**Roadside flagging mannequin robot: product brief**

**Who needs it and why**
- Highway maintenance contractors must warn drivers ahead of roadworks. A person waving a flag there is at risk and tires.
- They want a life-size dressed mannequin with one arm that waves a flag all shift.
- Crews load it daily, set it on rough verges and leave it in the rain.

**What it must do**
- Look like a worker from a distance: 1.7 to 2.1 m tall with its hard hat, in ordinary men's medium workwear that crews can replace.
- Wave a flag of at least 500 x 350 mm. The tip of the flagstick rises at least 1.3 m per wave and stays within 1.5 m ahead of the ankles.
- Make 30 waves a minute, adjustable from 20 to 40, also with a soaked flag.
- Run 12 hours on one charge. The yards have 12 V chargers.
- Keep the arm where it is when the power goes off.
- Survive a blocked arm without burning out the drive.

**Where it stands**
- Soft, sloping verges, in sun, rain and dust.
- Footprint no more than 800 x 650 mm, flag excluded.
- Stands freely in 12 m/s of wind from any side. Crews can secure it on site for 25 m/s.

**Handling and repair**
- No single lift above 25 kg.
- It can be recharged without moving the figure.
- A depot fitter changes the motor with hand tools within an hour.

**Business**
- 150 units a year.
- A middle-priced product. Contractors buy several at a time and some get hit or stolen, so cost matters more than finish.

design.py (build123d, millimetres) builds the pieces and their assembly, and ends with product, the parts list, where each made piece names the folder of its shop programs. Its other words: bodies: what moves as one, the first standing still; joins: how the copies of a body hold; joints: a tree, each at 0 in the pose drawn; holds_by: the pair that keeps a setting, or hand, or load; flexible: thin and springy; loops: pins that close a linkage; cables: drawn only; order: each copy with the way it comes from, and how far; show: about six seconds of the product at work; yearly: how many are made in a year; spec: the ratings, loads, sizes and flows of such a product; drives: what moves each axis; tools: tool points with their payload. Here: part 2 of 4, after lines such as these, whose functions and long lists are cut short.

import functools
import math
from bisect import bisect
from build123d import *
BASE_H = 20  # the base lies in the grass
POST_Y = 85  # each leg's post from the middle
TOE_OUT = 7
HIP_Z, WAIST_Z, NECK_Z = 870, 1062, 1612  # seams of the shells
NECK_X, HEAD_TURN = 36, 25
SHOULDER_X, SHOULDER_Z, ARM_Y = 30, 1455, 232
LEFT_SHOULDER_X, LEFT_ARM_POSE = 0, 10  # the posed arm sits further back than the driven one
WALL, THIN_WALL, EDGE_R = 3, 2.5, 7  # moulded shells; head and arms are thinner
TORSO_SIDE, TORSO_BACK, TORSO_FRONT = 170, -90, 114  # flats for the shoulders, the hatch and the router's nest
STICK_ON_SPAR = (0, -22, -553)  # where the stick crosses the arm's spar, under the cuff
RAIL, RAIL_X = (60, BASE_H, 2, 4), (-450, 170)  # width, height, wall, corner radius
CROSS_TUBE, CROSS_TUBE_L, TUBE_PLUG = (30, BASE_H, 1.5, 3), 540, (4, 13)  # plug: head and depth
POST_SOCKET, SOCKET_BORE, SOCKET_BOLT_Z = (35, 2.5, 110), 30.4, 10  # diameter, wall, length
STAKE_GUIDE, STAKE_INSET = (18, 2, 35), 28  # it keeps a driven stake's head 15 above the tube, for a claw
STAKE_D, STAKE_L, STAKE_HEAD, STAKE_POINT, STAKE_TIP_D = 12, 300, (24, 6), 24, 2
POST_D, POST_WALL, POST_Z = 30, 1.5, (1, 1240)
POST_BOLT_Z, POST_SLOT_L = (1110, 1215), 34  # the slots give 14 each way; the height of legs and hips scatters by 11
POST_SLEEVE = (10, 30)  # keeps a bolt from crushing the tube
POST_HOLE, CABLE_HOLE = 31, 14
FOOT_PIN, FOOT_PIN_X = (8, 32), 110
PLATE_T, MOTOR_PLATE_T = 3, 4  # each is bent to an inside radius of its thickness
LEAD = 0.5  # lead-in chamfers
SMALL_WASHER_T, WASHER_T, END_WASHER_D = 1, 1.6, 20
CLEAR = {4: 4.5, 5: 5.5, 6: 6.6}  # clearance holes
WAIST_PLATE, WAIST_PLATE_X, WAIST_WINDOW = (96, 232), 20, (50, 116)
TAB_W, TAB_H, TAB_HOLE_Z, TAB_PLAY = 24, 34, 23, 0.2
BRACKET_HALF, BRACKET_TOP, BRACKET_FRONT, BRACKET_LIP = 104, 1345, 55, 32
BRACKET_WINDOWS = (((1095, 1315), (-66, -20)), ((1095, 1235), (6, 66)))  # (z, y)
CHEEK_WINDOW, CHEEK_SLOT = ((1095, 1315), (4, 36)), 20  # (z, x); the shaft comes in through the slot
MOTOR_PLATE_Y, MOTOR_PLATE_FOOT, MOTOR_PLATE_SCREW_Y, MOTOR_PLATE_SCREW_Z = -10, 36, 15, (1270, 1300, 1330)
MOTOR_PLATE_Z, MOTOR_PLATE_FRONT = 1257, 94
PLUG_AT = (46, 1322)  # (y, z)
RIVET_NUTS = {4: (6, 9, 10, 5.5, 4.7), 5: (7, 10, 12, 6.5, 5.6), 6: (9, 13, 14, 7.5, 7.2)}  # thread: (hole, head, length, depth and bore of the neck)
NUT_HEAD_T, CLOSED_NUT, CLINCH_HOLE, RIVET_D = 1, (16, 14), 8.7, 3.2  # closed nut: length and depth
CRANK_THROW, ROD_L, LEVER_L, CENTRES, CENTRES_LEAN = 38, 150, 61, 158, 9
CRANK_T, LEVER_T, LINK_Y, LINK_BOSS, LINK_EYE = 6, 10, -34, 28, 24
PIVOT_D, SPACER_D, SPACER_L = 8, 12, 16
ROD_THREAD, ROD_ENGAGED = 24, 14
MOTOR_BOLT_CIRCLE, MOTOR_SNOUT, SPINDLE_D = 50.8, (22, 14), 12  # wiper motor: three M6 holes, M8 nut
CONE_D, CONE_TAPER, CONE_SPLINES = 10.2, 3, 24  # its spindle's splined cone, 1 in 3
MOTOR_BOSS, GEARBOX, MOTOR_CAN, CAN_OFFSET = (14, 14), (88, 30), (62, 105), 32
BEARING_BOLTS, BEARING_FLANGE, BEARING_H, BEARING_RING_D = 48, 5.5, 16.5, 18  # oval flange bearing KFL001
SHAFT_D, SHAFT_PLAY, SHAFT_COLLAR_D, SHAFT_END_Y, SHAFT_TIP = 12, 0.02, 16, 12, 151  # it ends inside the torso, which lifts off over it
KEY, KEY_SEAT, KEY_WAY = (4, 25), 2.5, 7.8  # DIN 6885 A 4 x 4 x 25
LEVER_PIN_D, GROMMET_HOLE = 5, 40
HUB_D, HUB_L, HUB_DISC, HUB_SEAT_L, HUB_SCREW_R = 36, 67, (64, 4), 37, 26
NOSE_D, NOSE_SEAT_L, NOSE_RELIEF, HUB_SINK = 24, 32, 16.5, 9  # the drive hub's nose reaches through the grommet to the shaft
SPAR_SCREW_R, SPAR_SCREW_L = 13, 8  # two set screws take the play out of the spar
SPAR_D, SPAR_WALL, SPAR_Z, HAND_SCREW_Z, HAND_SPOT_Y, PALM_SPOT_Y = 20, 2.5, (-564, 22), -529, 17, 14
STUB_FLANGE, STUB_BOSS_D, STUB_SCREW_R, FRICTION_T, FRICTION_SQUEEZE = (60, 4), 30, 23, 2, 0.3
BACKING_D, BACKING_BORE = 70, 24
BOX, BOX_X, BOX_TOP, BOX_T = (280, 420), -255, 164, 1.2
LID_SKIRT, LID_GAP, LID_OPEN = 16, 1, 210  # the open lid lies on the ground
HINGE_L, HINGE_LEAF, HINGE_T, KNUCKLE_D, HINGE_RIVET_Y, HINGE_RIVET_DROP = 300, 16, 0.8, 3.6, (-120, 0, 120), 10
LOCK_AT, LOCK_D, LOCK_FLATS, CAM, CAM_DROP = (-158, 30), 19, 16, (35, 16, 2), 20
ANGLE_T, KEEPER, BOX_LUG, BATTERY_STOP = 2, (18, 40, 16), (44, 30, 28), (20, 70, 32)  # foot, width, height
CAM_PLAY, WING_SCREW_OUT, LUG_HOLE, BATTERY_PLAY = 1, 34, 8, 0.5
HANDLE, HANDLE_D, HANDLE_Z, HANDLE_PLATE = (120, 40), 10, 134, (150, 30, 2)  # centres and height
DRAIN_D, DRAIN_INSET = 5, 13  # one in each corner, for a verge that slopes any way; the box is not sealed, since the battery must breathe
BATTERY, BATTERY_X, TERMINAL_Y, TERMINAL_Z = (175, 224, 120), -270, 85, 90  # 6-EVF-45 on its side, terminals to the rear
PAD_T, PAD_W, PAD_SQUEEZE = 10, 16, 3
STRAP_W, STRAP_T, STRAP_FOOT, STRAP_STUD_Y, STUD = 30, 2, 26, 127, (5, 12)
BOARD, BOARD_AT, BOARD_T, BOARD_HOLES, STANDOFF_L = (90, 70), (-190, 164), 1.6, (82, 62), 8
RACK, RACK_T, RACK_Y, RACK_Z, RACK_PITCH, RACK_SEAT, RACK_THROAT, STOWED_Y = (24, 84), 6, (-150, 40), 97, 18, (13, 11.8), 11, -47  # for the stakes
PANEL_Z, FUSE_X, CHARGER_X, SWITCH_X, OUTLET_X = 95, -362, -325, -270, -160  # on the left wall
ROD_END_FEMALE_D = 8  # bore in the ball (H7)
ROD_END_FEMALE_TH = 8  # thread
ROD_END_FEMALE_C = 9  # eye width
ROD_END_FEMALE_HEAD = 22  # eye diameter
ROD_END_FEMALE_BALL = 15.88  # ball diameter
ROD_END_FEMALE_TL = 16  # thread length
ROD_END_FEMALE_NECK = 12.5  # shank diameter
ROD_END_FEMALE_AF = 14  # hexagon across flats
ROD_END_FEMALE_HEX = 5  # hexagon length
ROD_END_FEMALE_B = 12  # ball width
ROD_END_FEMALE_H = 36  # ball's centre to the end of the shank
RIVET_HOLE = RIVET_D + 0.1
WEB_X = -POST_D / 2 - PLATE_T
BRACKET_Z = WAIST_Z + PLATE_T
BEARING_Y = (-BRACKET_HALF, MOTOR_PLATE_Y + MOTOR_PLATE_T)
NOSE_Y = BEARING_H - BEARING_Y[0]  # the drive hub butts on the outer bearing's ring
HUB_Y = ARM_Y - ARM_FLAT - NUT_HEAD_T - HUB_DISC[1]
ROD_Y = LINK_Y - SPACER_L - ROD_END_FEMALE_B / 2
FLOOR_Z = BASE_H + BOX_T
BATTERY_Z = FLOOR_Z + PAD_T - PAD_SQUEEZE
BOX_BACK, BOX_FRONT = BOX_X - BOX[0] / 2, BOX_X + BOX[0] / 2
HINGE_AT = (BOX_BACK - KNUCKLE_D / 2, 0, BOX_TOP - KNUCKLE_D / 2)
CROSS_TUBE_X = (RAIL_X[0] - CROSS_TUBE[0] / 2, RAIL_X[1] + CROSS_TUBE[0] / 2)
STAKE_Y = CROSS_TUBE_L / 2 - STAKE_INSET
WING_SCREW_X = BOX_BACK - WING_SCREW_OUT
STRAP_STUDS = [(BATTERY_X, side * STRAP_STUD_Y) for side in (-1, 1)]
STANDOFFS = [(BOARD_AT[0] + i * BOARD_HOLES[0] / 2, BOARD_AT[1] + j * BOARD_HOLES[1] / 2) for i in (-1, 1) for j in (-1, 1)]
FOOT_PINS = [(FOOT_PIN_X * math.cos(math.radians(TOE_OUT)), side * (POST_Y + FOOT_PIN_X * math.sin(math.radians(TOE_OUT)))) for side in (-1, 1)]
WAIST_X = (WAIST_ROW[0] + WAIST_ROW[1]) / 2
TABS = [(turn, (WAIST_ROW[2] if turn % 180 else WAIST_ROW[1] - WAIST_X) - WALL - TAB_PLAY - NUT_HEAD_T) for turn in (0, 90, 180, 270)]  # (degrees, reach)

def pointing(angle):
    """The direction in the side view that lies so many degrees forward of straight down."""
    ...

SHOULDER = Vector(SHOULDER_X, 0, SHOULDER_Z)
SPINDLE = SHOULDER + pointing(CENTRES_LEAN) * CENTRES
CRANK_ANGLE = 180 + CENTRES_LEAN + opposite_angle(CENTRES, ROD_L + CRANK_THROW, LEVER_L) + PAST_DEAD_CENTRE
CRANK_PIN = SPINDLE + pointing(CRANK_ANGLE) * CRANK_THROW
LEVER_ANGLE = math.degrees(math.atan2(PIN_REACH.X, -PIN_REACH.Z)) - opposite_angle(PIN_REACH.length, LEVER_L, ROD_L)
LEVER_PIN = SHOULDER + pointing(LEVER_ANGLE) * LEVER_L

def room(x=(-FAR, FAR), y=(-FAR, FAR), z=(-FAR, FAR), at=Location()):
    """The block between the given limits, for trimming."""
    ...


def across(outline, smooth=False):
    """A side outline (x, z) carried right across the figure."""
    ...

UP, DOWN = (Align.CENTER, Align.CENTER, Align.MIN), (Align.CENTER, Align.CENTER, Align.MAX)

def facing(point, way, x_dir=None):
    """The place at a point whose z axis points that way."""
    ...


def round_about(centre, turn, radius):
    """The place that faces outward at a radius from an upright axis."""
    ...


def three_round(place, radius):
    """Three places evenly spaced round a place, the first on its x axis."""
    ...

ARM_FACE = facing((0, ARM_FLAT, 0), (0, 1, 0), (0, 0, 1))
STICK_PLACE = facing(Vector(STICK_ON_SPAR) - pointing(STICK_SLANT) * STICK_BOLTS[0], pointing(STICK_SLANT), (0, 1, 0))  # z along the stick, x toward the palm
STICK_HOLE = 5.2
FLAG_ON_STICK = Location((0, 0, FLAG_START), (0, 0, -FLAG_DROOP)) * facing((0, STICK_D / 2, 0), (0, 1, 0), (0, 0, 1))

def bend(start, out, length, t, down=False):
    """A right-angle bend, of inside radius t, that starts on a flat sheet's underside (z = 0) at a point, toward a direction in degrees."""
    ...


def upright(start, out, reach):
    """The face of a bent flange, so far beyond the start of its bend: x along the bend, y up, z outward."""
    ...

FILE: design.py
def led_in(d):
    """A hole with a lead-in: its radius, the mouth's radius, no depth limit, the cone's angle."""
    return d / 2, d / 2 + LEAD, None, 90


def box_tube(size, z0, z1, cross_holes):
    """A length of rectangular tube along z, its width along x, with holes through both walls, each (place, diameter)."""
    width, height, wall, radius = size
    with BuildPart() as length:
        with BuildSketch(Plane.XY.offset(z0)):
            RectangleRounded(width, height, radius)
            RectangleRounded(width - 2 * wall, height - 2 * wall, radius - wall, mode=Mode.SUBTRACT)
        extrude(amount=z1 - z0)
        for place, d in cross_holes:
            with Locations(place):
                Hole(d / 2)
    return length.part


def on_top(along, d, aside=0):
    return facing((aside, BASE_H / 2, along), (0, 1, 0)), d


RAIL_HOLES = [on_top(0, POST_SOCKET[0]), on_top(FOOT_PINS[1][0], FOOT_PIN[0], FOOT_PINS[1][1] - POST_Y), on_top(WING_SCREW_X, RIVET_NUTS[6][0])]
RAIL_BOLT_HOLE = (facing((RAIL[0] / 2, SOCKET_BOLT_Z - BASE_H / 2, 0), (1, 0, 0)), CLEAR[6])
CROSS_TUBE_HOLES = [on_top(side * STAKE_Y, STAKE_GUIDE[0]) for side in (-1, 1)]


def make_rail():
    """Turned over, it serves the other leg."""
    return box_tube(RAIL, *RAIL_X, [*RAIL_HOLES, RAIL_BOLT_HOLE])


def make_cross_tube():
    return box_tube(CROSS_TUBE, -CROSS_TUBE_L / 2, CROSS_TUBE_L / 2, CROSS_TUBE_HOLES)


SOCKET_BOLT_HOLE = (SOCKET_BOLT_Z, CLEAR[6], (0, 1, 0), True)


def make_post_socket():
    """It passes through the rail and is welded to both its walls, so the post itself has no weld; it is open below and drains."""
    d, _, length = POST_SOCKET
    with BuildPart() as socket:
        add(tube(d, (d - SOCKET_BORE) / 2, 0, length, [SOCKET_BOLT_HOLE]))
        chamfer(socket.faces().sort_by(Axis.Z)[-1].inner_wires()[0].edges(), 2 * LEAD)
    return socket.part


def make_stake_guide():
    return tube(*STAKE_GUIDE[:2], 0, STAKE_GUIDE[2], [])


def make_stake():
    r, (head_d, head_h) = STAKE_D / 2, STAKE_HEAD
    with BuildPart() as stake:
        with BuildSketch(Plane.XZ):
            Polygon((0, head_h), (0, -STAKE_L), (STAKE_TIP_D / 2, -STAKE_L), (r, STAKE_POINT - STAKE_L), (r, 0), (head_d / 2, 0), (head_d / 2, head_h), align=None)
        revolve(axis=Axis.Z)
    return stake.part


def tube(d, wall, z0, z1, cross_holes):
    """An upright tube with cross holes, each (z, diameter, direction, through both walls)."""
    with BuildPart() as length:
        with BuildSketch(Plane.XY.offset(z0)):
            Circle(d / 2)
            Circle(d / 2 - wall, mode=Mode.SUBTRACT)
        extrude(amount=z1 - z0)
        for z, hole, way, both in cross_holes:
            with Locations(facing((0, 0, z), way)):
                Cylinder(hole / 2, 2 * d, align=Align.CENTER if both else UP, mode=Mode.SUBTRACT)
    return length.part


POST_HOLES = [SOCKET_BOLT_HOLE] + [(z, d, (way, 0, 0), False) for z in POST_BOLT_Z for d, way in ((CLEAR[6], -1), (POST_SLEEVE[0] + 0.2, 1))]
SPAR_HOLES = [(0, CLEAR[5], (0, 1, 0), True), (HAND_SCREW_Z, CLEAR[4], (0, 1, 0), True), (STICK_ON_SPAR[2], STICK_HOLE, (0, 1, 0), True)]


def make_post():
    return tube(POST_D, POST_WALL, *POST_Z, POST_HOLES)


def make_spar():
    return tube(SPAR_D, SPAR_WALL, *SPAR_Z, SPAR_HOLES)


SETBACK = 2 * PLATE_T


def waist_plate_outline(tab_length=0):
    with BuildSketch() as outline:
        with Locations((WAIST_PLATE_X - WAIST_X, 0)):
            RectangleRounded(*WAIST_PLATE, 10)
        for turn, reach in TABS:
            Rectangle(reach - SETBACK + tab_length, TAB_W, rotation=turn, align=(Align.MIN, Align.CENTER))
        with Locations((-WAIST_X, -POST_Y), (-WAIST_X, POST_Y)):
            Circle(POST_HOLE / 2, mode=Mode.SUBTRACT)
        with Locations((WAIST_PLATE_X - WAIST_X, 0)):
            RectangleRounded(*WAIST_WINDOW, 12, mode=Mode.SUBTRACT)
    return outline.sketch


def make_waist_plate():
    """Ties the posts; its four tabs centre the torso and take its screws."""
    with BuildPart() as plate:
        extrude(waist_plate_outline(), PLATE_T)
        for turn, reach in TABS:
            start = Vector(reach - SETBACK, 0).rotate(Axis.Z, turn)
            add(bend(start, turn, TAB_W, PLATE_T))
            with BuildSketch(upright(start, turn, PLATE_T)):
                with Locations((0, SETBACK)):
                    Rectangle(TAB_W, TAB_H - SETBACK, align=(Align.CENTER, Align.MIN))
                with Locations((0, TAB_HOLE_Z)):
                    Circle(RIVET_NUTS[5][0] / 2, mode=Mode.SUBTRACT)
            extrude(amount=PLATE_T)
    return plate.part


# The bracket's own frame: x up from its foot, y to the figure's right, z forward from the back of its web.
WEB_H, WEB_HALF = BRACKET_TOP - BRACKET_Z, BRACKET_HALF - SETBACK
BEARING_EAR = BEARING_BOLTS / 2 + 13
PLUG_D = 20


def web_outline():
    with BuildSketch() as web:
        Rectangle(WEB_H, 2 * WEB_HALF, align=(Align.MIN, Align.CENTER))
        for (z0, z1), (y0, y1) in BRACKET_WINDOWS:
            with Locations(((z0 + z1) / 2 - BRACKET_Z, -(y0 + y1) / 2)):
                RectangleRounded(z1 - z0, y1 - y0, 12, mode=Mode.SUBTRACT)
        with Locations(*[(z - BRACKET_Z, -MOTOR_PLATE_SCREW_Y) for z in MOTOR_PLATE_SCREW_Z]):
            Circle(CLEAR[6] / 2, mode=Mode.SUBTRACT)
        with Locations(*[(z - BRACKET_Z, y) for z in POST_BOLT_Z for y in (-POST_Y, POST_Y)]):
            SlotOverall(POST_SLOT_L, CLEAR[6], mode=Mode.SUBTRACT)
        with Locations((PLUG_AT[1] - BRACKET_Z, -PLUG_AT[0])):
            Circle(PLUG_D / 2 + 0.15, mode=Mode.SUBTRACT)
    return web.sketch


def cheek_outline():
    """The bracket's right flange, which carries the outer bearing: x up, y forward."""
    shaft, front = Vector(SHOULDER_Z - BRACKET_Z, SHOULDER_X - WEB_X), BRACKET_FRONT - WEB_X
    top, ((z0, z1), (x0, x1)) = shaft.X + BEARING_EAR, CHEEK_WINDOW
    with BuildSketch() as cheek:
        Polygon((0, SETBACK), (WEB_H, SETBACK), (top, shaft.Y - 32), (top, front), (0, front), align=None)
        fillet(cheek.vertices().group_by(Axis.X)[-1], 14)
        with Locations(shaft):
            Circle(CHEEK_SLOT / 2, mode=Mode.SUBTRACT)
            Rectangle(CHEEK_SLOT, front, align=(Align.CENTER, Align.MIN), mode=Mode.SUBTRACT)
            with GridLocations(BEARING_BOLTS, 0, 2, 1):
                Circle(CLINCH_HOLE / 2, mode=Mode.SUBTRACT)
        fillet([v for v in cheek.vertices() if abs(v.X - shaft.X) < CHEEK_SLOT and v.Y > front - 1], 4)
        with Locations(((z0 + z1) / 2 - BRACKET_Z, (x0 + x1) / 2 - WEB_X)):
            RectangleRounded(z1 - z0, x1 - x0, 12, mode=Mode.SUBTRACT)
    return cheek.sketch


def lip_outline():
    with BuildSketch() as lip:
        Polygon((0, SETBACK), (WEB_H, SETBACK), (WEB_H, BRACKET_LIP), (0, BRACKET_LIP), align=None)
        fillet(lip.vertices().group_by(Axis.X)[-1].sort_by(Axis.Y)[-1], 6)
    return lip.sketch


def make_shoulder_bracket():
    with BuildPart() as bracket:
        extrude(web_outline(), PLATE_T)
        for side, outline, face_y in ((1, cheek_outline(), BRACKET_HALF), (-1, lip_outline(), PLATE_T - BRACKET_HALF)):
            add(bend((WEB_H / 2, side * WEB_HALF), side * 90, WEB_H, PLATE_T))
            extrude(Plane.XZ.offset(-face_y) * outline, PLATE_T, dir=(0, -1, 0))
    return bracket.part


# The motor plate's own frame, and that of the drive: about the shoulder's axis, x up, y forward, z to the figure's left.
def beside(point, y):
    return facing((point.X, y, point.Z), (0, 1, 0), (0, 0, 1))


SPINDLE_AT = (SPINDLE.Z - SHOULDER_Z, SPINDLE.X - SHOULDER_X)
FOOT_SETBACK = 2 * MOTOR_PLATE_T
FOOT_START = -POST_D / 2 + FOOT_SETBACK - SHOULDER_X
FOOT_X = (MOTOR_PLATE_Z - SHOULDER_Z, BRACKET_TOP - SHOULDER_Z)


def motor_plate_outline():
    front = MOTOR_PLATE_FRONT - SHOULDER_X
    with BuildSketch() as plate:
        Polygon((FOOT_X[0], FOOT_START), (FOOT_X[1], FOOT_START), (BEARING_EAR, -22), (BEARING_EAR, 25), (FOOT_X[1], front), (FOOT_X[0], front), align=None)
        fillet([v for v in plate.vertices() if v.Y > FOOT_START + 1], 14)
        for place, d in (((0, 0), BEARING_RING_D + 2), (SPINDLE_AT, MOTOR_SNOUT[0] + 0.4)):
            with Locations(place):
                Circle(d / 2, mode=Mode.SUBTRACT)
        with Locations(*three_round(Location(SPINDLE_AT), MOTOR_BOLT_CIRCLE / 2), *GridLocations(BEARING_BOLTS, 0, 2, 1)):
            Circle(CLEAR[6] / 2, mode=Mode.SUBTRACT)
    return plate.sketch


FOOT_AT, FOOT_L = (sum(FOOT_X) / 2, FOOT_START), FOOT_X[1] - FOOT_X[0]


def foot_outline():
    with BuildSketch() as foot:
        with Locations((0, FOOT_SETBACK)):
            Rectangle(FOOT_L, MOTOR_PLATE_FOOT - FOOT_SETBACK, align=(Align.CENTER, Align.MIN))
        with Locations(*[(z - SHOULDER_Z - FOOT_AT[0], MOTOR_PLATE_SCREW_Y - MOTOR_PLATE_Y) for z in MOTOR_PLATE_SCREW_Z]):
            Circle(CLINCH_HOLE / 2, mode=Mode.SUBTRACT)
    return foot.sketch


def make_motor_plate():
    with BuildPart() as plate:
        extrude(motor_plate_outline(), MOTOR_PLATE_T)
        add(bend(FOOT_AT, -90, FOOT_L, MOTOR_PLATE_T))
        extrude(upright(FOOT_AT, -90, MOTOR_PLATE_T) * foot_outline(), MOTOR_PLATE_T)
    return plate.part


# ================================================================ Linkage, shaft and hubs, all
def link_outline(length):
    with BuildSketch() as link:
        with BuildLine():
            lean = math.degrees(math.asin((LINK_BOSS - LINK_EYE) / 2 / length))
            boss = CenterArc((0, 0), LINK_BOSS / 2, 90 - lean, 180 + 2 * lean)
            eye = CenterArc((length, 0), LINK_EYE / 2, lean - 90, 180 - 2 * lean)
            Line(boss @ 1, eye @ 0)
            Line(eye @ 1, boss @ 0)
        make_face()
    return link.sketch


def cone_d(z):
    """The diameter of the spindle's cone, so far along the crank's bore."""
    return CONE_D - z / CONE_TAPER


def make_crank():
    """Its bore mates with the wiper motor's cone; the nut draws it on until the hard splines have bitten into it."""
    with BuildPart() as crank:
        extrude(link_outline(CRANK_THROW), CRANK_T)
        Cone(cone_d(0) / 2, cone_d(CRANK_T) / 2, CRANK_T, align=UP, mode=Mode.SUBTRACT)
        with Locations((CRANK_THROW, 0, CRANK_T)):
            CounterSinkHole(*led_in(PIVOT_D))
    return crank.part


def make_lever():
    with BuildPart() as lever:
        extrude(link_outline(LEVER_L), LEVER_T)
        for x, d in ((0, SHAFT_D), (LEVER_L, PIVOT_D)):
            with Locations((x, 0, LEVER_T)):
                CounterSinkHole(*led_in(d))
        with Locations(facing((0, 0, LEVER_T / 2), (0, 1, 0))):
            Hole(LEVER_PIN_D / 2)
    return lever.part


def turned(profile):
    """A round piece from its half section, (radius, z)."""
    with BuildPart() as piece:
        with BuildSketch(Plane.XZ):
            Polygon(*profile, align=None)
        revolve(axis=Axis.Z)
    return piece.part


SPACER_BORE = 8.2
SPACER_PROFILE = [(SPACER_BORE / 2, 0), (SPACER_D / 2, 0), (SPACER_D / 2, SPACER_L - 1), (SPACER_D / 2 - 1, SPACER_L), (SPACER_BORE / 2, SPACER_L)]
ROD_BAR = ROD_L - 2 * (ROD_END_FEMALE_H - ROD_ENGAGED)


def make_pivot_spacer():
    return turned(SPACER_PROFILE)


def make_connecting_rod():
    """M8 at both ends."""
    with BuildPart() as rod:
        Cylinder(4, ROD_BAR, align=UP)
        chamfer(rod.edges().filter_by(GeomType.CIRCLE), 2 * LEAD)
    return rod.part


# The shaft's z runs to the figure's right, from the middle plane; its x points forward.
# The lever is pinned against one end of its collar; the end screw clamps the drive hub and the outer bearing's ring against the other.
SEAT_R, COLLAR_R, COLLAR_Z = (SHAFT_D - SHAFT_PLAY) / 2, SHAFT_COLLAR_D / 2, (-LINK_Y, 1 - BEARING_Y[0])
SHAFT_PROFILE = [(0, -SHAFT_END_Y), (SEAT_R - LEAD, -SHAFT_END_Y), (SEAT_R, LEAD - SHAFT_END_Y), (SEAT_R, COLLAR_Z[0]), (COLLAR_R, COLLAR_Z[0]),
                 (COLLAR_R, COLLAR_Z[1]), (SEAT_R, COLLAR_Z[1]), (SEAT_R, SHAFT_TIP - LEAD), (SEAT_R - LEAD, SHAFT_TIP), (0, SHAFT_TIP)]
KEY_Z = (NOSE_Y + SHAFT_TIP) / 2
LEVER_PIN_Z = -LINK_Y - LEVER_T / 2
SHAFT_THREAD = (12, 16)  # M5 in the ends of shaft and stub: tapped and drilled depth


def end_thread(z, depths):
    """A blind M5 hole down from z."""
    return turned([(0, z), (0, z - depths[1] - 1.25), (2.1, z - depths[1]), (2.1, z - depths[0]), (2.5, z - depths[0]), (2.5, z)])


def make_shoulder_shaft():
    with BuildPart() as shaft:
        add(turned(SHAFT_PROFILE))
        add(end_thread(SHAFT_TIP, SHAFT_THREAD), mode=Mode.SUBTRACT)
        with BuildSketch(Plane.YZ.offset(SHAFT_D / 2 - KEY_SEAT)):
            with Locations((0, KEY_Z)):
                SlotOverall(KEY[1], KEY[0], rotation=90)
        extrude(amount=KEY[0], mode=Mode.SUBTRACT)
        with Locations(round_about((0, 0, LEVER_PIN_Z), LEVER_ANGLE, 0)):
            Hole(LEVER_PIN_D / 2)
    return shaft.part


HUB_OUTSIDE = [(HUB_DISC[0] / 2 - LEAD, 0), (HUB_DISC[0] / 2, LEAD), (HUB_DISC[0] / 2, HUB_DISC[1]), (HUB_D / 2, HUB_DISC[1]), (HUB_D / 2, HUB_L - 2 * LEAD), (HUB_D / 2 - 2 * LEAD, HUB_L)]
NOSE_Z = NOSE_Y - HUB_Y
NOSE_OUTSIDE = [(NOSE_D / 2 - 2 * LEAD, NOSE_Z), (NOSE_D / 2, NOSE_Z + 2 * LEAD), (NOSE_D / 2, 0)]
RELIEF_Z = NOSE_Z + NOSE_SEAT_L + 0.3 * (NOSE_RELIEF - SHAFT_D)  # where the relief's drill has its full diameter
SPAR_BORE, SPAR_AT = 20.5, ARM_Y - HUB_Y
SPAR_SCREWS = [(0, side * SPAR_SCREW_R) for side in (-1, 1)]


def hub(profile):
    """z runs out from the disc, which guards the sleeve: its screws are countersunk, so the cloth catches on nothing. The spar passes along y."""
    with BuildPart() as piece:
        add(turned(profile))
        with Locations(facing((0, 0, SPAR_AT), (0, 1, 0))):
            Hole(SPAR_BORE / 2)
        with Locations(*[(x, y, SPAR_AT) for x, y in SPAR_SCREWS]):
            Cylinder(2.5, HUB_L, align=UP, mode=Mode.SUBTRACT)  # M5
        with Locations(*[place * Location((0, 0, 0), (180, 0, 0)) for place in PolarLocations(HUB_SCREW_R, 3, 90)]):
            CounterSinkHole(CLEAR[4] / 2, HUB_SINK / 2, 2 * HUB_DISC[1], 90)
    return piece.part


def make_arm_hub():
    """The left arm's; it turns on the stub."""
    return hub([(SHAFT_D / 2 + LEAD, 0), *HUB_OUTSIDE, (SHAFT_D / 2, HUB_L), (SHAFT_D / 2, LEAD)])


def make_drive_hub():
    """The right arm's; its keyway lies toward x."""
    bore = [(NOSE_RELIEF / 2, HUB_L), (NOSE_RELIEF / 2, RELIEF_Z), (SHAFT_D / 2, NOSE_Z + NOSE_SEAT_L), (SHAFT_D / 2, NOSE_Z + LEAD), (SHAFT_D / 2 + LEAD, NOSE_Z)]
    with BuildPart() as drive_hub:
        add(hub([*NOSE_OUTSIDE, *HUB_OUTSIDE, *bore]))
        with Locations((0, 0, NOSE_Z)):
            Box(KEY_WAY, KEY[0], RELIEF_Z - NOSE_Z, align=(Align.MIN, Align.CENTER, Align.MIN), mode=Mode.SUBTRACT)
    return drive_hub.part


STUB_SHOULDER = HUB_Y - TORSO_SIDE - FRICTION_T + FRICTION_SQUEEZE
STUB_TIP, STUB_PIN_R = HUB_Y + HUB_SEAT_L - TORSO_SIDE, SHAFT_D / 2 - 0.03
STUB_PROFILE = [(0, 0), (STUB_FLANGE[0] / 2, 0), (STUB_FLANGE[0] / 2, STUB_FLANGE[1] - LEAD), (STUB_FLANGE[0] / 2 - LEAD, STUB_FLANGE[1]), (STUB_BOSS_D / 2, STUB_FLANGE[1]),
                (STUB_BOSS_D / 2, STUB_SHOULDER), (STUB_PIN_R, STUB_SHOULDER), (STUB_PIN_R, STUB_TIP - LEAD), (STUB_PIN_R - LEAD, STUB_TIP), (0, STUB_TIP)]


def make_shoulder_stub():
    with BuildPart() as stub:
        add(turned(STUB_PROFILE))
        add(end_thread(STUB_TIP, SHAFT_THREAD), mode=Mode.SUBTRACT)
        with PolarLocations(STUB_SCREW_R, 3):
            Hole(CLEAR[4] / 2)
    return stub.part


def washer(bore, outside, thickness):
    with BuildPart() as ring:
        Cylinder(outside / 2, thickness, align=UP)
        Hole(bore / 2)
    return ring.part


def make_end_washer():
    return washer(CLEAR[5], END_WASHER_D, PLATE_T)


def make_backing_plate():
    """Spreads the stub's load over the torso's wall."""
    with BuildPart() as plate:
        add(washer(BACKING_BORE, BACKING_D, PLATE_T))
        with PolarLocations(STUB_SCREW_R, 3):
            Hole(CLEAR[4] / 2)
    return plate.part


def make_friction_washer():
    return washer(SHAFT_D + 0.5, STUB_BOSS_D, FRICTION_T)


# ================================================================ Battery box
# With the battery in it the box weighs 19 kg; two wing screws and a plug free it from the figure, which weighs 21 kg with its base.
# Box and lid lie about the box's middle. A wall is (degrees to its side, reach of its outside, length of its bend, height).
BOX_SETBACK, CORNER_EAR = 2 * BOX_T, BOX_T - 0.2
BOX_H = BOX_TOP - BASE_H
FLOOR = (BOX[0] - 2 * BOX_SETBACK, BOX[1] - 2 * BOX_SETBACK)
BOX_WALLS = [(0, BOX[0] / 2, FLOOR[1], BOX_H), (180, BOX[0] / 2, FLOOR[1], BOX_H - 2), (90, BOX[1] / 2, FLOOR[0], BOX_H), (270, BOX[1] / 2, FLOOR[0], BOX_H)]
SWITCH_D, FUSE_D, CHARGER_D = 12, 15, 16
HANDLE_HOLES = [(side * HANDLE[0] / 2, HANDLE_Z - BASE_H, CLEAR[5]) for side in (-1, 1)]
PANEL_HOLES = [(BOX_X - x, PANEL_Z - BASE_H, d + 0.2) for x, d in ((SWITCH_X, SWITCH_D), (FUSE_X, FUSE_D), (CHARGER_X, CHARGER_D), (OUTLET_X, PLUG_D))]
WALL_HOLES = {  # along the wall, up from the floor's underside, diameter
    0: [], 180: [(y, HINGE_AT[2] - HINGE_RIVET_DROP - BASE_H, RIVET_HOLE) for y in HINGE_RIVET_Y], 90: PANEL_HOLES + HANDLE_HOLES, 270: HANDLE_HOLES}


def floor_outline():
    with BuildSketch() as floor:
        Rectangle(*FLOOR)
        with Locations(*[(x - BOX_X, y) for x, y in STRAP_STUDS]):
            Circle(STUD[0] / 2, mode=Mode.SUBTRACT)
        with GridLocations(BOX[0] - 2 * DRAIN_INSET, BOX[1] - 2 * DRAIN_INSET, 2, 2):
            Circle(DRAIN_D / 2, mode=Mode.SUBTRACT)
        with Locations(*[(x - BOX_X, y) for x, y in STANDOFFS]):
            Circle(2.1, mode=Mode.SUBTRACT)
    return floor.sketch


def wall_outline(turn, length, height):
    with BuildSketch() as wall:
        with Locations((0, BOX_SETBACK)):
            Rectangle(length + 2 * CORNER_EAR, height - BOX_SETBACK, align=(Align.CENTER, Align.MIN))
        for along, up, d in WALL_HOLES[turn]:
            with Locations((along, up)):
                Circle(d / 2, mode=Mode.SUBTRACT)
    return wall.sketch


def make_battery_box():
    """Its four corners are welded, so that the walls bear each other when it is carried; the welds are left off"""
    with BuildPart() as box:
        extrude(floor_outline(), BOX_T)
        for turn, reach, length, height in BOX_WALLS:
            start = Vector(reach - BOX_SETBACK, 0).rotate(Axis.Z, turn)
            add(bend(start, turn, length, BOX_T))
            extrude(upright(start, turn, BOX_T) * wall_outline(turn, length, height), BOX_T)
    return box.part


def make_handle_plate():
    """Spreads a handle's load over the thin wall."""
    with BuildPart() as plate:
        with BuildSketch():
            RectangleRounded(*HANDLE_PLATE[:2], 5)
            with GridLocations(HANDLE[0], 0, 2, 1):
                Circle(CLEAR[5] / 2, mode=Mode.SUBTRACT)
        extrude(amount=HANDLE_PLATE[2])
    return plate.part


ANGLE_BEND = (-2 * ANGLE_T, 0)


def angle_outlines(size, hole_out=0):
    """An angle's foot, which points to -x, and its leg, whose back lies at x = 0."""
    reach, width, height = size
    with BuildSketch() as foot:
        with Locations(ANGLE_BEND):
            Rectangle(reach - 2 * ANGLE_T, width, align=(Align.MAX, Align.CENTER))
        fillet(foot.vertices().group_by(Axis.X)[0], 5)
        if hole_out:
            with Locations((-hole_out, 0)):
                Circle(LUG_HOLE / 2, mode=Mode.SUBTRACT)
    with BuildSketch() as leg:
        with Locations((0, 2 * ANGLE_T)):
            Rectangle(width, height - 2 * ANGLE_T, align=(Align.CENTER, Align.MIN))
        fillet(leg.vertices().group_by(Axis.Y)[-1], 3)
    return foot.sketch, leg.sketch


def sheet_angle(size, hole_out=0):
    foot, leg = angle_outlines(size, hole_out)
    with BuildPart() as piece:
        extrude(foot, ANGLE_T)
        add(bend(ANGLE_BEND, 0, size[1], ANGLE_T))
        extrude(upright(ANGLE_BEND, 0, ANGLE_T) * leg, ANGLE_T)
    return piece.part


def make_keeper():
    """The lock's cam turns under its foot."""
    return sheet_angle(KEEPER)


def make_box_lug():
    return sheet_angle(BOX_LUG, WING_SCREW_OUT)


def make_battery_stop():
    """One in front of the battery and one behind it, 25 up its sides."""
    return sheet_angle(BATTERY_STOP)


LID_FRONT, LID_HALF = (size / 2 + LID_GAP - BOX_T for size in BOX)  # where the skirts' bends start
LID_BACK, SKIRT_BACK = HINGE_AT[0] - BOX_X + 1, 4 - BOX[0] / 2
SKIRTS = [((LID_FRONT, 0), 0, 2 * LID_HALF)] + [(((LID_FRONT + SKIRT_BACK) / 2, side * LID_HALF), side * 90, LID_FRONT - SKIRT_BACK) for side in (1, -1)]


def lid_outline():
    with BuildSketch() as top:
        with Locations((LID_FRONT, 0)):
            Rectangle(LID_FRONT - SKIRT_BACK, 2 * LID_HALF, align=(Align.MAX, Align.CENTER))
            Rectangle(LID_FRONT - LID_BACK, 2 * LID_HALF - 3, align=(Align.MAX, Align.CENTER))
        fillet(top.vertices().group_by(Axis.X)[0], 3)
        with Locations((LOCK_AT[0] - BOX_X, LOCK_AT[1])):
            add(lock_section(0.2), mode=Mode.SUBTRACT)
    return top.sketch


def lock_section(play=0):
    with BuildSketch() as flats:
        Circle((LOCK_D + play) / 2)
        Rectangle(2 * LOCK_D, LOCK_FLATS + play, mode=Mode.INTERSECT)
    return flats.sketch


def make_lid():
    with BuildPart() as lid:
        extrude(lid_outline(), BOX_T)
        for start, turn, length in SKIRTS:
            add(bend(start, turn, length, BOX_T, down=True))
            with BuildSketch(upright(start, turn, BOX_T)):
                with Locations((0, -BOX_T)):
                    Rectangle(length + 2 * CORNER_EAR, LID_SKIRT - BOX_T, align=(Align.CENTER, Align.MAX))
            extrude(amount=BOX_T)
    return lid.part


STRAP_HALF, STRAP_H = BATTERY[1] / 2 + BATTERY_PLAY, BATTERY_Z + BATTERY[2] - FLOOR_Z  # inside


def make_battery_strap():
    t, toe = STRAP_T, STRAP_HALF + STRAP_FOOT
    side = [(toe, 0), (toe, t), (STRAP_HALF + t, t), (STRAP_HALF + t, STRAP_H + t), (0, STRAP_H + t), (0, STRAP_H), (STRAP_HALF, STRAP_H), (STRAP_HALF, 0)]
    with BuildPart() as strap:
        with BuildSketch(Plane.YZ) as profile:
            Polygon(*side, align=None)
            for corner, radius in ((side[2], t), (side[3], 2 * t), (side[6], t), (side[7], 2 * t)):
                fillet(profile.vertices().sort_by_distance(corner)[0], radius)
            mirror(about=Plane.YZ)
        extrude(amount=STRAP_W / 2, both=True)
        with Locations((0, -STRAP_STUD_Y), (0, STRAP_STUD_Y)):
            Hole(CLEAR[5] / 2)
    return strap.part


PAD = (BATTERY[0], BATTERY[1] - 10, PAD_W + 6)  # length, width, corner radius
PAD_WINDOW = (PAD[0] - 2 * PAD_W, PAD[1] - 2 * PAD_W, PAD[2] - PAD_W)


def make_battery_pad():
    """A frame of foam that presses the battery up into its strap."""
    with BuildPart() as pad:
        with BuildSketch():
            RectangleRounded(*PAD)
            RectangleRounded(*PAD_WINDOW, mode=Mode.SUBTRACT)
        extrude(amount=PAD_T)
    return pad.part


RACK_SEATS = [(RACK_SEAT[0], (k - 1.5) * RACK_PITCH) for k in range(4)]


def rack_outline():
    with BuildSketch() as rack:
        Rectangle(*RACK, align=(Align.MIN, Align.CENTER))
        with Locations(*RACK_SEATS):
            Circle(RACK_SEAT[1] / 2, mode=Mode.SUBTRACT)
            Rectangle(RACK[0], RACK_THROAT, align=(Align.MIN, Align.CENTER), mode=Mode.SUBTRACT)
        with Locations(*[(RACK[0] + RACK_THROAT / 2 - 1.5, y) for _, y in RACK_SEATS]):  # lead-ins
            RegularPolygon(RACK_THROAT, 4, mode=Mode.SUBTRACT)
    return rack.sketch


def make_stake_rack():
    """Holds the four stakes in the box until they are driven through the base; the battery's terminals face the other way."""
    with BuildPart() as rack:
        extrude(rack_outline(), RACK_T / 2, both=True)
    return rack.part


def make_control_board():
    with BuildPart() as board:
        Box(*BOARD, BOARD_T, align=UP)
        with GridLocations(*BOARD_HOLES, 2, 2):
            Hole(1.6)
    return board.part


# ================================================================ Bought units, by their outsides
def hexagon(across_flats, z0, z1):
    with BuildPart() as prism:
        with BuildSketch(Plane.XY.offset(z0)):
            RegularPolygon(across_flats / 2, 6, major_radius=False)
        extrude(amount=z1 - z0)
    return prism.part

def drum(d, z0, z1, x=0, y=0):
    return Solid.make_cylinder(d / 2, z1 - z0, Plane((x, y, z0)))


SPINDLE_SEAT = BEARING_Y[1] - LINK_Y - CRANK_T
SPINDLE_THREAD = (SPINDLE_SEAT + CRANK_T - 0.5, SPINDLE_SEAT + CRANK_T + 11)
CAN_TOP, CAN_Z = -GEARBOX[0] / 2 - 4, -MOTOR_CAN[0] / 2 - 1
MOTOR_TERMINAL = (-22, -26, -MOTOR_BOSS[1] - GEARBOX[1] - 10)


def make_gearmotor_case():
    """The spindle points along z from the mounting face; the can hangs toward -x."""
    back = -MOTOR_BOSS[1] - GEARBOX[1]
    along_can = facing((CAN_TOP, CAN_OFFSET, CAN_Z), (-1, 0, 0))
    with BuildPart() as case:
        add(drum(GEARBOX[0], back, -MOTOR_BOSS[1]))
        fillet(case.edges().filter_by(GeomType.CIRCLE), 5)
        add(drum(GEARBOX[0] - 22, back - 4, back))  # the gearbox's cover
        add(drum(MOTOR_SNOUT[0], back, MOTOR_SNOUT[1]))
        with PolarLocations(MOTOR_BOLT_CIRCLE / 2, 3):
            Cylinder(MOTOR_BOSS[0] / 2, MOTOR_BOSS[1] + 2, align=DOWN)
            Cylinder(3, MOTOR_BOSS[1], align=DOWN, mode=Mode.SUBTRACT)
        can_r, can_l = MOTOR_CAN[0] / 2, MOTOR_CAN[1]
        add(turned([(0, -84), (9, -84), (13, -78), (13, -14), (can_r - 4, -6), (can_r, 0), (can_r, 6), (can_r - 1, 6), (can_r - 1, can_l - 5), (can_r - 6, can_l),
                    (11, can_l), (9, can_l + 8), (0, can_l + 8)]).moved(along_can))  # worm housing, can and end bearing
        with Locations((MOTOR_TERMINAL[0], -MOTOR_TERMINAL[1], back + 2)):
            Box(22, 14, 12, align=DOWN)
        add(drum(SPINDLE_D + 0.1, back + 6, MOTOR_SNOUT[1]), mode=Mode.SUBTRACT)
    return case.part


def make_gearmotor_spindle():
    with BuildPart() as spindle:
        root, tip = -2, CRANK_T - 0.5  # of the cone, from the crank's back
        add(drum(SPINDLE_D, 6.1 - MOTOR_BOSS[1] - GEARBOX[1], SPINDLE_SEAT + root))
        for z in (root, tip):
            with BuildSketch(Plane.XY.offset(SPINDLE_SEAT + z)):
                Circle(cone_d(z) / 2)
                with PolarLocations(cone_d(z) / 2, CONE_SPLINES, 180 / CONE_SPLINES):
                    RegularPolygon(0.035 * cone_d(z), 4, mode=Mode.SUBTRACT)
        loft(ruled=True)
        add(drum(8, *SPINDLE_THREAD))
    return spindle.part


def make_bearing_housing():
    with BuildPart() as housing:
        with BuildSketch():
            with BuildLine():
                lean = math.degrees(math.asin((19 - 7.5) / (BEARING_BOLTS / 2)))
                waist, ear = CenterArc((0, 0), 19, 90, -lean), CenterArc((BEARING_BOLTS / 2, 0), 7.5, 90 - lean, lean - 90)
                Line(waist @ 1, ear @ 0)
                Polyline(ear @ 1, (0, 0), waist @ 0)
            make_face()
            mirror(about=Plane.XZ)
            mirror(about=Plane.YZ)
        extrude(amount=BEARING_FLANGE)
        Cylinder(17, 11.5, align=UP)
        Hole(BEARING_RING_D / 2 + 0.05)
        with GridLocations(BEARING_BOLTS, 0, 2, 1):
            Hole(3.5)
    return housing.part


GRUB_SCREWS = [round_about((0, 0, BEARING_H - 2.5), turn, SEAT_R + 4) for turn in (120, 240)]


def make_bearing_ring():
    with BuildPart() as ring:
        add(drum(BEARING_RING_D, 1, BEARING_H))
        with Locations(*GRUB_SCREWS):
            Cylinder(2, 5, align=DOWN, mode=Mode.SUBTRACT)  # M4
        Hole(SHAFT_D / 2)
        chamfer([e for e in ring.edges().filter_by(GeomType.CIRCLE) if abs(e.radius - SHAFT_D / 2) < 0.01], 0.3)
    return ring.part


def make_rod_end_female_body():
    with BuildPart() as body:
        with Locations(Location((0, 0, 0), (90, 0, 0))):
            Cylinder(ROD_END_FEMALE_HEAD / 2, ROD_END_FEMALE_C)
        fillet(body.edges().filter_by(GeomType.CIRCLE), ROD_END_FEMALE_C * 0.15)
        with Locations((0, 0, -ROD_END_FEMALE_H)):
            Cylinder(ROD_END_FEMALE_NECK / 2, ROD_END_FEMALE_H - ROD_END_FEMALE_BALL / 4 - ROD_END_FEMALE_HEAD / 4, align=(Align.CENTER, Align.CENTER, Align.MIN))
        with BuildSketch(Plane.XY.offset(-ROD_END_FEMALE_H)):
            RegularPolygon(ROD_END_FEMALE_AF / 2, 6, major_radius=False)
        extrude(amount=ROD_END_FEMALE_HEX)
        with Locations((0, 0, -ROD_END_FEMALE_H)):
            Cylinder(ROD_END_FEMALE_TH / 2, ROD_END_FEMALE_TL, align=(Align.CENTER, Align.CENTER, Align.MIN), mode=Mode.SUBTRACT)  # tapped
        with Locations(Location((0, ROD_END_FEMALE_C / 2, 0), (90, 0, 0)), Location((0, -ROD_END_FEMALE_C / 2, 0), (90, 0, 0))):
            Cylinder(ROD_END_FEMALE_BALL * 0.35 + ROD_END_FEMALE_HEAD * 0.15, ROD_END_FEMALE_C * 0.1, mode=Mode.SUBTRACT)  # the race lies a little below the eye's faces
        Sphere(ROD_END_FEMALE_BALL / 2 + 0.03, mode=Mode.SUBTRACT)
    return body.part


def make_rod_end_female_ball():
    with BuildPart() as ball:
        Sphere(ROD_END_FEMALE_BALL / 2)
        Box(ROD_END_FEMALE_BALL, ROD_END_FEMALE_B, ROD_END_FEMALE_BALL, mode=Mode.INTERSECT)
        with Locations(Location((0, 0, 0), (90, 0, 0))):
            Cylinder(ROD_END_FEMALE_D / 2, ROD_END_FEMALE_B, mode=Mode.SUBTRACT)
    return ball.part


def make_key():
    with BuildPart() as key:
        with BuildSketch():
            SlotOverall(KEY[1], KEY[0])
        extrude(amount=KEY[0])
    return key.part


def spring_pin(d, length):
    """As it sits in its hole, about its middle; it is 0.4 to 0.8 larger when free."""
    with BuildPart() as pin:
        Cylinder(d / 2, length)
        chamfer(pin.edges().filter_by(GeomType.CIRCLE), 0.08 * d)
        Hole(0.3 * d)
        Box(d, 0.6, length, align=(Align.MIN, Align.CENTER, Align.CENTER), mode=Mode.SUBTRACT)
    return pin.part


def make_grommet():
    """Its membrane is stretched over the drive hub's nose, and follows it where the moulding's hole lies off centre."""
    bore, neck, lip = NOSE_D / 2, GROMMET_HOLE / 2, GROMMET_HOLE / 2 + 2
    return turned([(bore, 1), (bore, 0), (neck - 2, 0), (neck - 2, -WALL - 2), (neck, -WALL - 2), (neck + 1, -WALL), (neck, -WALL), (neck, 0),
                   (lip, 0), (lip - 1, 2), (neck - 2, 2), (neck - 3, 1)])


def rubber_cap(d, depth):
    """Pushed over a boss of that diameter, which stretches it."""
    bore, outside = d / 2 - 0.3, d / 2 + 2
    return turned([(bore, 0), (outside, 0), (outside, depth), (outside - 2, depth + 2), (0, depth + 2), (0, depth), (bore, depth)])


TERMINALS = [facing((BATTERY[0] / 2, side * TERMINAL_Y, TERMINAL_Z), (1, 0, 0), (0, 0, 1)) for side in (-1, 1)]
TERMINAL_D, TERMINAL_H, LEAD_H = 16, 9, 7.5


def make_terminal_boot():
    """It is closed over the terminal; the leads leave at its side."""
    with BuildPart() as boot:
        add(rubber_cap(TERMINAL_D, TERMINAL_H + 3))
        with Locations(facing((0, 0, LEAD_H), (0, 1, 0))):
            Cylinder(3.5, TERMINAL_D, align=UP, mode=Mode.SUBTRACT)
    return boot.part


def make_battery():
    with BuildPart() as battery:
        Box(*BATTERY, align=UP)
        fillet(battery.edges().filter_by(Axis.X), 5)
        with Locations(*TERMINALS):
            Cylinder(TERMINAL_D / 2, 4, align=UP)
            add(hexagon(10, 4, TERMINAL_H))
    return battery.part


def hinge_leaf(first_knuckle, outline):
    """Half a piano hinge along y, with every other knuckle; outline: its leaf's corners (x, z)."""
    with BuildPart() as leaf:
        add(across(outline) & room(y=(-HINGE_L / 2, HINGE_L / 2)))
        pitch = HINGE_L / 10
        for k in range(10):
            with Locations(facing((0, (k - 4.5) * pitch, 0), (0, 1, 0))):
                if k % 2 == first_knuckle:
                    Cylinder(KNUCKLE_D / 2, pitch - 0.4)
                else:
                    Cylinder(KNUCKLE_D / 2 + 1.2, pitch + 0.2, mode=Mode.SUBTRACT)
    return leaf.part


def make_hinge_box_leaf():
    r = KNUCKLE_D / 2
    with BuildPart() as leaf:
        add(hinge_leaf(0, [(r - HINGE_T, 0), (r - 0.02, 0), (r, -HINGE_LEAF), (r - HINGE_T, -HINGE_LEAF)]))
        Cylinder(1, HINGE_L - 0.4, rotation=(90, 0, 0))
        with Locations(*[facing((r, y, -HINGE_RIVET_DROP), (1, 0, 0)) for y in HINGE_RIVET_Y]):
            Hole(RIVET_HOLE / 2)
    return leaf.part


def make_hinge_lid_leaf():
    r = KNUCKLE_D / 2
    with BuildPart() as leaf:
        add(hinge_leaf(1, [(0, r - HINGE_T), (HINGE_LEAF, r - HINGE_T), (HINGE_LEAF, r), (0, r - 0.02)]))
        Cylinder(1.05, 2 * HINGE_L, rotation=(90, 0, 0), mode=Mode.SUBTRACT)
    return leaf.part


def blind_rivet(length):
    r = RIVET_HOLE / 2
    return turned([(0.9, 0.8), (0.9, -length), (r, -length), (r, 0), (RIVET_D, 0), (r + 0.4, 0.8)])


def make_lock_barrel():
    with BuildPart() as barrel:
        extrude(lock_section(), -CAM_DROP - BOX_T + 0.2)
        add(turned([(0, 0), (11.25, 0), (11.25, 1.5), (9.5, 3), (0, 3)]))
        Hole(6.05)
    return barrel.part


def make_lock_plug():
    with BuildPart() as plug:
        add(drum(12, -CAM_DROP - BOX_T, 3))
        with Locations((0, 0, 3)):
            Box(7, 1.6, 12, align=DOWN, mode=Mode.SUBTRACT)
    return plug.part


def make_lock_cam():
    """With the head of its screw."""
    with BuildPart() as cam:
        with BuildSketch():
            with Locations((-CAM[1] / 2, 0)):
                RectangleRounded(CAM[0] + CAM[1] / 2, CAM[1], 5, align=(Align.MIN, Align.CENTER))
        extrude(amount=-CAM[2])
        add(hexagon(8, -CAM[2] - 3, -CAM[2]))
    return cam.part


def nut(d, across_flats, height):
    with BuildPart() as hex_nut:
        add(hexagon(across_flats, 0, height))
        Hole(d / 2)
    return hex_nut.part


def make_handle():
    (centres, height), r = HANDLE, HANDLE_D / 2
    with BuildPart() as handle:
        with BuildLine(Plane.XZ):
            FilletPolyline((-centres / 2, 0), (-centres / 2, height - r), (centres / 2, height - r), (centres / 2, 0), radius=15)
        with BuildSketch(Plane.XY.shift_origin((-centres / 2, 0, 0))):
            Circle(r)
        sweep()
        with GridLocations(centres, 0, 2, 1):
            Cylinder(2.5, 12, align=UP, mode=Mode.SUBTRACT)  # M5
    return handle.part


def make_tube_plug():
    (width, height, wall, radius), (head, depth) = CROSS_TUBE, TUBE_PLUG
    with BuildPart() as plug:
        with BuildSketch():
            RectangleRounded(width, height, radius)
        extrude(amount=head)
        fillet(plug.faces().sort_by(Axis.Z)[-1].edges(), 1.5)
        with BuildSketch():
            RectangleRounded(width - 2 * wall, height - 2 * wall, radius - wall)
            Rectangle(width - 4 * wall, height - 4 * wall, mode=Mode.SUBTRACT)
        extrude(amount=-depth)
    return plug.part


def make_main_switch():
    """The case seats behind the panel at z = 0; the lever stands in its rubber boot."""
    with BuildPart() as switch:
        Box(29, 17.5, 20, align=DOWN)
        add(turned([(0, 0), (SWITCH_D / 2, 0), (SWITCH_D / 2, 12), (3.5, 16), (3, 29.5), (0, 29.5)]))
        with Locations((-9.5, 0, -20), (9.5, 0, -20)):
            Box(0.8, 6.3, 8, align=DOWN)
    return switch.part


def make_fuse_holder():
    with BuildPart() as holder:
        add(turned([(0, -36), (6, -36), (6, -12), (FUSE_D / 2, -12), (FUSE_D / 2, 0), (9.5, 0), (9.5, 3), (8, 3), (8, 13), (0, 13)]))
        with Locations((-3.5, 0, -36), (3.5, 0, -36)):
            Box(0.8, 4.8, 8, align=DOWN)
    return holder.part


SOCKET_FLANGE, SOCKET_FRONT, SOCKET_BACK, SOCKET_CUP = 2.5, 11.5, 8, 4.5


def panel_socket(d):
    """A keyed round socket with two pins; its flange lies on the panel at z = 0."""
    with BuildPart() as socket:
        add(turned([(0, -SOCKET_BACK), (d / 2, -SOCKET_BACK), (d / 2, 0), (d / 2 + 1.5, 0), (d / 2 + 1.5, SOCKET_FLANGE), (d / 2, SOCKET_FLANGE), (d / 2, SOCKET_FRONT),
                    (d / 2 - 1.5, SOCKET_FRONT), (d / 2 - 1.5, SOCKET_FLANGE), (0, SOCKET_FLANGE)]))
        add([drum(2, -SOCKET_BACK - SOCKET_CUP, SOCKET_FRONT - 2, x=side * d / 4) for side in (-1, 1)])
        with Locations((0, d / 2 - 1.5, SOCKET_FLANGE)):
            Box(2, 2, SOCKET_FRONT - SOCKET_FLANGE, align=UP)
    return socket.part


def live_socket(d):
    """Its contacts are live, so they are female and lie deep in their insert, which has the keyway."""
    with BuildPart() as socket:
        add(panel_socket(d))
        add(drum(d - 2, 0, SOCKET_FRONT - 1))
        add([drum(2, SOCKET_FLANGE, SOCKET_FRONT, x=side * d / 4) for side in (-1, 1)], mode=Mode.SUBTRACT)
        with Locations((0, 3 - d / 2, SOCKET_FLANGE)):
            Box(2.3, 2.3, SOCKET_FRONT, align=UP, mode=Mode.SUBTRACT)
    return socket.part


def make_charging_socket():
    return live_socket(CHARGER_D)


def make_box_socket():
    return live_socket(PLUG_D)


def make_waist_socket():
    return panel_socket(PLUG_D)


PLUG_L = 40


def plug_body():
    """A cable plug with its screwed ring, without its contacts."""
    r = PLUG_D / 2
    return turned([(0, SOCKET_FRONT), (r, SOCKET_FRONT), (r, 4), (r + 2, 4), (r + 2, 15), (r, 15), (r, 30), (6, PLUG_L), (0, PLUG_L)])


def make_box_plug():
    with BuildPart() as plug:
        add(plug_body())
        add([drum(2, SOCKET_FLANGE + 1, SOCKET_FRONT, x=side * PLUG_D / 4) for side in (-1, 1)])
        with Locations((0, 3 - PLUG_D / 2, SOCKET_FRONT)):
            Box(2, 2, SOCKET_FRONT - SOCKET_FLANGE - 0.5, align=DOWN)
    return plug.part


def make_waist_plug():
    r = PLUG_D / 2
    with BuildPart() as plug:
        add(plug_body())
        add(drum(PLUG_D - 3.2, SOCKET_FLANGE, SOCKET_FRONT))
        add([drum(2, 0, SOCKET_FRONT - 1, x=side * r / 2) for side in (-1, 1)], mode=Mode.SUBTRACT)
        with Locations((0, r - 2, 0)):
            Box(2.3, 1.4, SOCKET_FRONT, align=UP, mode=Mode.SUBTRACT)
    return plug.part


# ================================================================ Standard fasteners
def screw(kind, d, length):
    """The face under the head is z = 0."""
    head_d, head_h, key = {"socket": {5: (8.5, 5, 4), 8: (13, 8, 6)}, "button": {5: (9.5, 2.75, 3), 6: (10.5, 3.3, 4), 8: (14, 4.4, 5)}, "hexagon": {6: (10, 4, 0)},
                           "pan": {3: (5.6, 2.4, 0), 4: (8, 3.1, 0), 5: (9.5, 3.7, 0)}, "tapping": {2.9: (5.5, 2.4, 0)}}[kind][d]
    r, point = d / 2, (0.8 * d, 0.1 * d) if kind == "tapping" else (0.1 * d, 0.4 * d)
    land, crown = {"socket": (0.9, 0.45), "button": (0.2, 0.24), "hexagon": (0.9, 0.4)}.get(kind, (0.5, 0.32))
    with BuildPart() as fastener:
        add(turned([(0, -length), (point[1], -length), (r, point[0] - length), (r, 0), (head_d / 2, 0), (head_d / 2, land * head_h), (crown * head_d, head_h), (0, head_h)]))
        if kind == "hexagon":
            add(hexagon(head_d, 0, head_h))
        elif key:
            add(hexagon(key, 0.45 * head_h, head_h), mode=Mode.SUBTRACT)
        else:
            with Locations((0, 0, head_h)):
                for turn in (0, 90):
                    Box(0.5 * head_d, 0.2 * d, 0.55 * head_h, rotation=(0, 0, turn), align=DOWN, mode=Mode.SUBTRACT)
    return fastener.part


def countersunk_screw(d, length):
    """The head's top is z = 0."""
    with BuildPart() as fastener:
        add(turned([(0, -length), (0.4 * d, -length), (d / 2, 0.1 * d - length), (d / 2, -0.62 * d), (1.12 * d, 0), (0, 0)]))
        add(hexagon(0.625 * d, -0.44 * d, 0), mode=Mode.SUBTRACT)
    return fastener.part


def make_wing_screw():
    """DIN 316, M6 x 16."""
    with BuildPart() as fastener:
        add(turned([(0, -16), (2.4, -16), (3, -15.4), (3, 0), (6.5, 0), (5.5, 8), (0, 8)]))
        with BuildSketch(Plane.XZ) as wing:
            Polygon((0, 1.5), (5, 1.5), (16.5, 8), (16.5, 17), (8, 17), (3, 7), (0, 7), align=None)
            fillet([v for v in wing.vertices() if v.X > 7], 4)
            mirror(about=Plane.YZ)
        extrude(amount=1.5, both=True)
    return fastener.part


def lock_nut(d):
    across_flats, hex_h, height = {4: (7, 3.2, 5), 5: (8, 4.7, 6.2), 6: (10, 5.2, 7), 8: (13, 6.8, 9.2)}[d]
    with BuildPart() as hex_nut:
        add(hexagon(across_flats, 0, hex_h))
        add(turned([(0, hex_h), (0.47 * across_flats, hex_h), (0.4 * across_flats, height), (0, height)]))
        Hole(d / 2)
    return hex_nut.part


def set_screw(d, length):
    with BuildPart() as grub:
        add(turned([(0, 0), (0, -length), (0.385 * d, -length), (d / 2, 0.12 * d - length), (d / 2, 0)]))
        add(hexagon(d / 2, -0.39 * length, 0), mode=Mode.SUBTRACT)
    return grub.part


def rivet_nut(d, closed=False, head_t=NUT_HEAD_T):
    hole, head, length, neck, bore = RIVET_NUTS[d]
    r = hole / 2 - 0.05
    end = [(d / 2, -CLOSED_NUT[1]), (0, -CLOSED_NUT[1]), (0, -CLOSED_NUT[0]), (r, -CLOSED_NUT[0])] if closed else [(d / 2, -length), (r, -length)]
    return turned([(bore / 2, head_t), (bore / 2, -neck), (d / 2, -neck), *end, (r, 0), (head / 2, 0), (head / 2, head_t)])


def make_clinch_nut():
    return turned([(3, 4), (3, -0.9), (CLINCH_HOLE / 2, -0.9), (CLINCH_HOLE / 2, 0), (5.5, 0), (5.5, 4)])


# ================================================================ Places
def lift(z):
    return Location((0, 0, z))


def behind(z):
    """The far side of a sheet of that thickness, facing away."""
    return Location((0, 0, -z), (180, 0, 0))


RIGHT_ARM = Location((SHOULDER_X, -ARM_Y, SHOULDER_Z))
LEFT_ARM = Location((LEFT_SHOULDER_X, ARM_Y, SHOULDER_Z), (0, -LEFT_ARM_POSE, 0))
ARMS = (RIGHT_ARM, LEFT_ARM * Location((0, 0, 0), (0, 0, 180)))  # the spar is the same on both sides
HUBS = [arm * facing((0, ARM_Y - HUB_Y, 0), (0, -1, 0), (1, 0, 0)) for arm in ARMS]
ARM_NUTS = [place for arm in ARMS for place in three_round(arm * ARM_FACE, HUB_SCREW_R)]
HEAD_PLACE = Location((NECK_X, 0, NECK_Z), (0, 0, HEAD_TURN))
LEGS = [Location((0, side * POST_Y, BASE_H), (0, 0, side * TOE_OUT)) for side in (-1, 1)]
RAILS = [facing((0, side * POST_Y, BASE_H / 2), (1, 0, 0), (0, side, 0)) for side in (-1, 1)]
CROSS_TUBES = [facing((x, 0, BASE_H / 2), (0, 1, 0), (-1, 0, 0)) for x in CROSS_TUBE_X]
TUBE_PLUGS = [place * end for place in CROSS_TUBES for end in (behind(CROSS_TUBE_L / 2), lift(CROSS_TUBE_L / 2))]
SOCKET_BOLTS = [facing((0, side * (POST_Y + RAIL[0] / 2), SOCKET_BOLT_Z), (0, side, 0), (1, 0, 0)) for side in (-1, 1)]
RAIL_NUTS = [Location((WING_SCREW_X, side * POST_Y, BASE_H)) for side in (-1, 1)]
POST_BOLTS = [facing((WEB_X, y, z), (-1, 0, 0)) for z in POST_BOLT_Z for y in (-POST_Y, POST_Y)]
SLEEVE_SEAT = PLATE_T + POST_D / 2 - math.sqrt((POST_D / 2 - POST_WALL) ** 2 - (POST_SLEEVE[0] / 2) ** 2)  # from the web's back to the tube's bore
FOOT_SCREWS = [facing((WEB_X, MOTOR_PLATE_SCREW_Y, z), (-1, 0, 0)) for z in MOTOR_PLATE_SCREW_Z]
MOTOR = facing(SPINDLE + Vector(0, BEARING_Y[1], 0), (0, -1, 0), (0, 0, 1))
CRANK = facing(SPINDLE + Vector(0, BEARING_Y[1], 0), (0, -1, 0), pointing(CRANK_ANGLE))
LEVER = facing(SHOULDER + Vector(0, LINK_Y + LEVER_T, 0), (0, -1, 0), pointing(LEVER_ANGLE))
PIVOTS = [facing(pin + Vector(0, LINK_Y, 0), (0, -1, 0)) for pin in (CRANK_PIN, LEVER_PIN)]
ROD_WAY = (LEVER_PIN - CRANK_PIN).normalized()
ROD_ENDS = [facing(pin + Vector(0, ROD_Y, 0), way, Vector(0, 1, 0).cross(way)) for pin, way in ((CRANK_PIN, -ROD_WAY), (LEVER_PIN, ROD_WAY))]
SHAFT = facing(SHOULDER, (0, -1, 0), (1, 0, 0))
BEARINGS = [facing(SHOULDER + Vector(0, y, 0), (0, side, 0), (0, 0, 1)) for y, side in zip(BEARING_Y, (-1, 1))]
CHEEK_BOLTS, BEARING_BOLT_PLACES = ([bearing * Location((side * BEARING_BOLTS / 2, 0, 0)) for side in (-1, 1)] for bearing in BEARINGS)
PLUG = facing((WEB_X, *PLUG_AT), (-1, 0, 0), (0, 1, 0))
FLAG = RIGHT_ARM * STICK_PLACE * FLAG_ON_STICK
SWITCH, FUSE, CHARGER, OUTLET = (facing((x, BOX[1] / 2, PANEL_Z), (0, 1, 0), (1, 0, 0)) for x in (SWITCH_X, FUSE_X, CHARGER_X, OUTLET_X))
HANDLES = [facing((BOX_X, side * BOX[1] / 2, HANDLE_Z), (0, side, 0), (1, 0, 0)) for side in (-1, 1)]
HANDLE_SCREWS = [handle * Location((side * HANDLE[0] / 2, 0, 0)) * behind(BOX_T + HANDLE_PLATE[2]) for handle in HANDLES for side in (-1, 1)]
LOCK, UNLOCKED = Location((*LOCK_AT, BOX_TOP + BOX_T)), Location((0, 0, 0), (0, 0, -90))
RIVETS = [facing((BOX_BACK - HINGE_T, y, HINGE_AT[2] - HINGE_RIVET_DROP), (-1, 0, 0)) for y in HINGE_RIVET_Y]
RACKS = [facing((BOX_FRONT - BOX_T, y, RACK_Z), (0, 1, 0), (-1, 0, 0)) for y in RACK_Y]
STOWED = [facing((BOX_FRONT - BOX_T - x, STOWED_Y + end * (STAKE_L - STAKE_HEAD[1]) / 2, RACK_Z + z), (0, end, 0)) for (x, z), end in zip(RACK_SEATS, (-1, 1, -1, 1))]
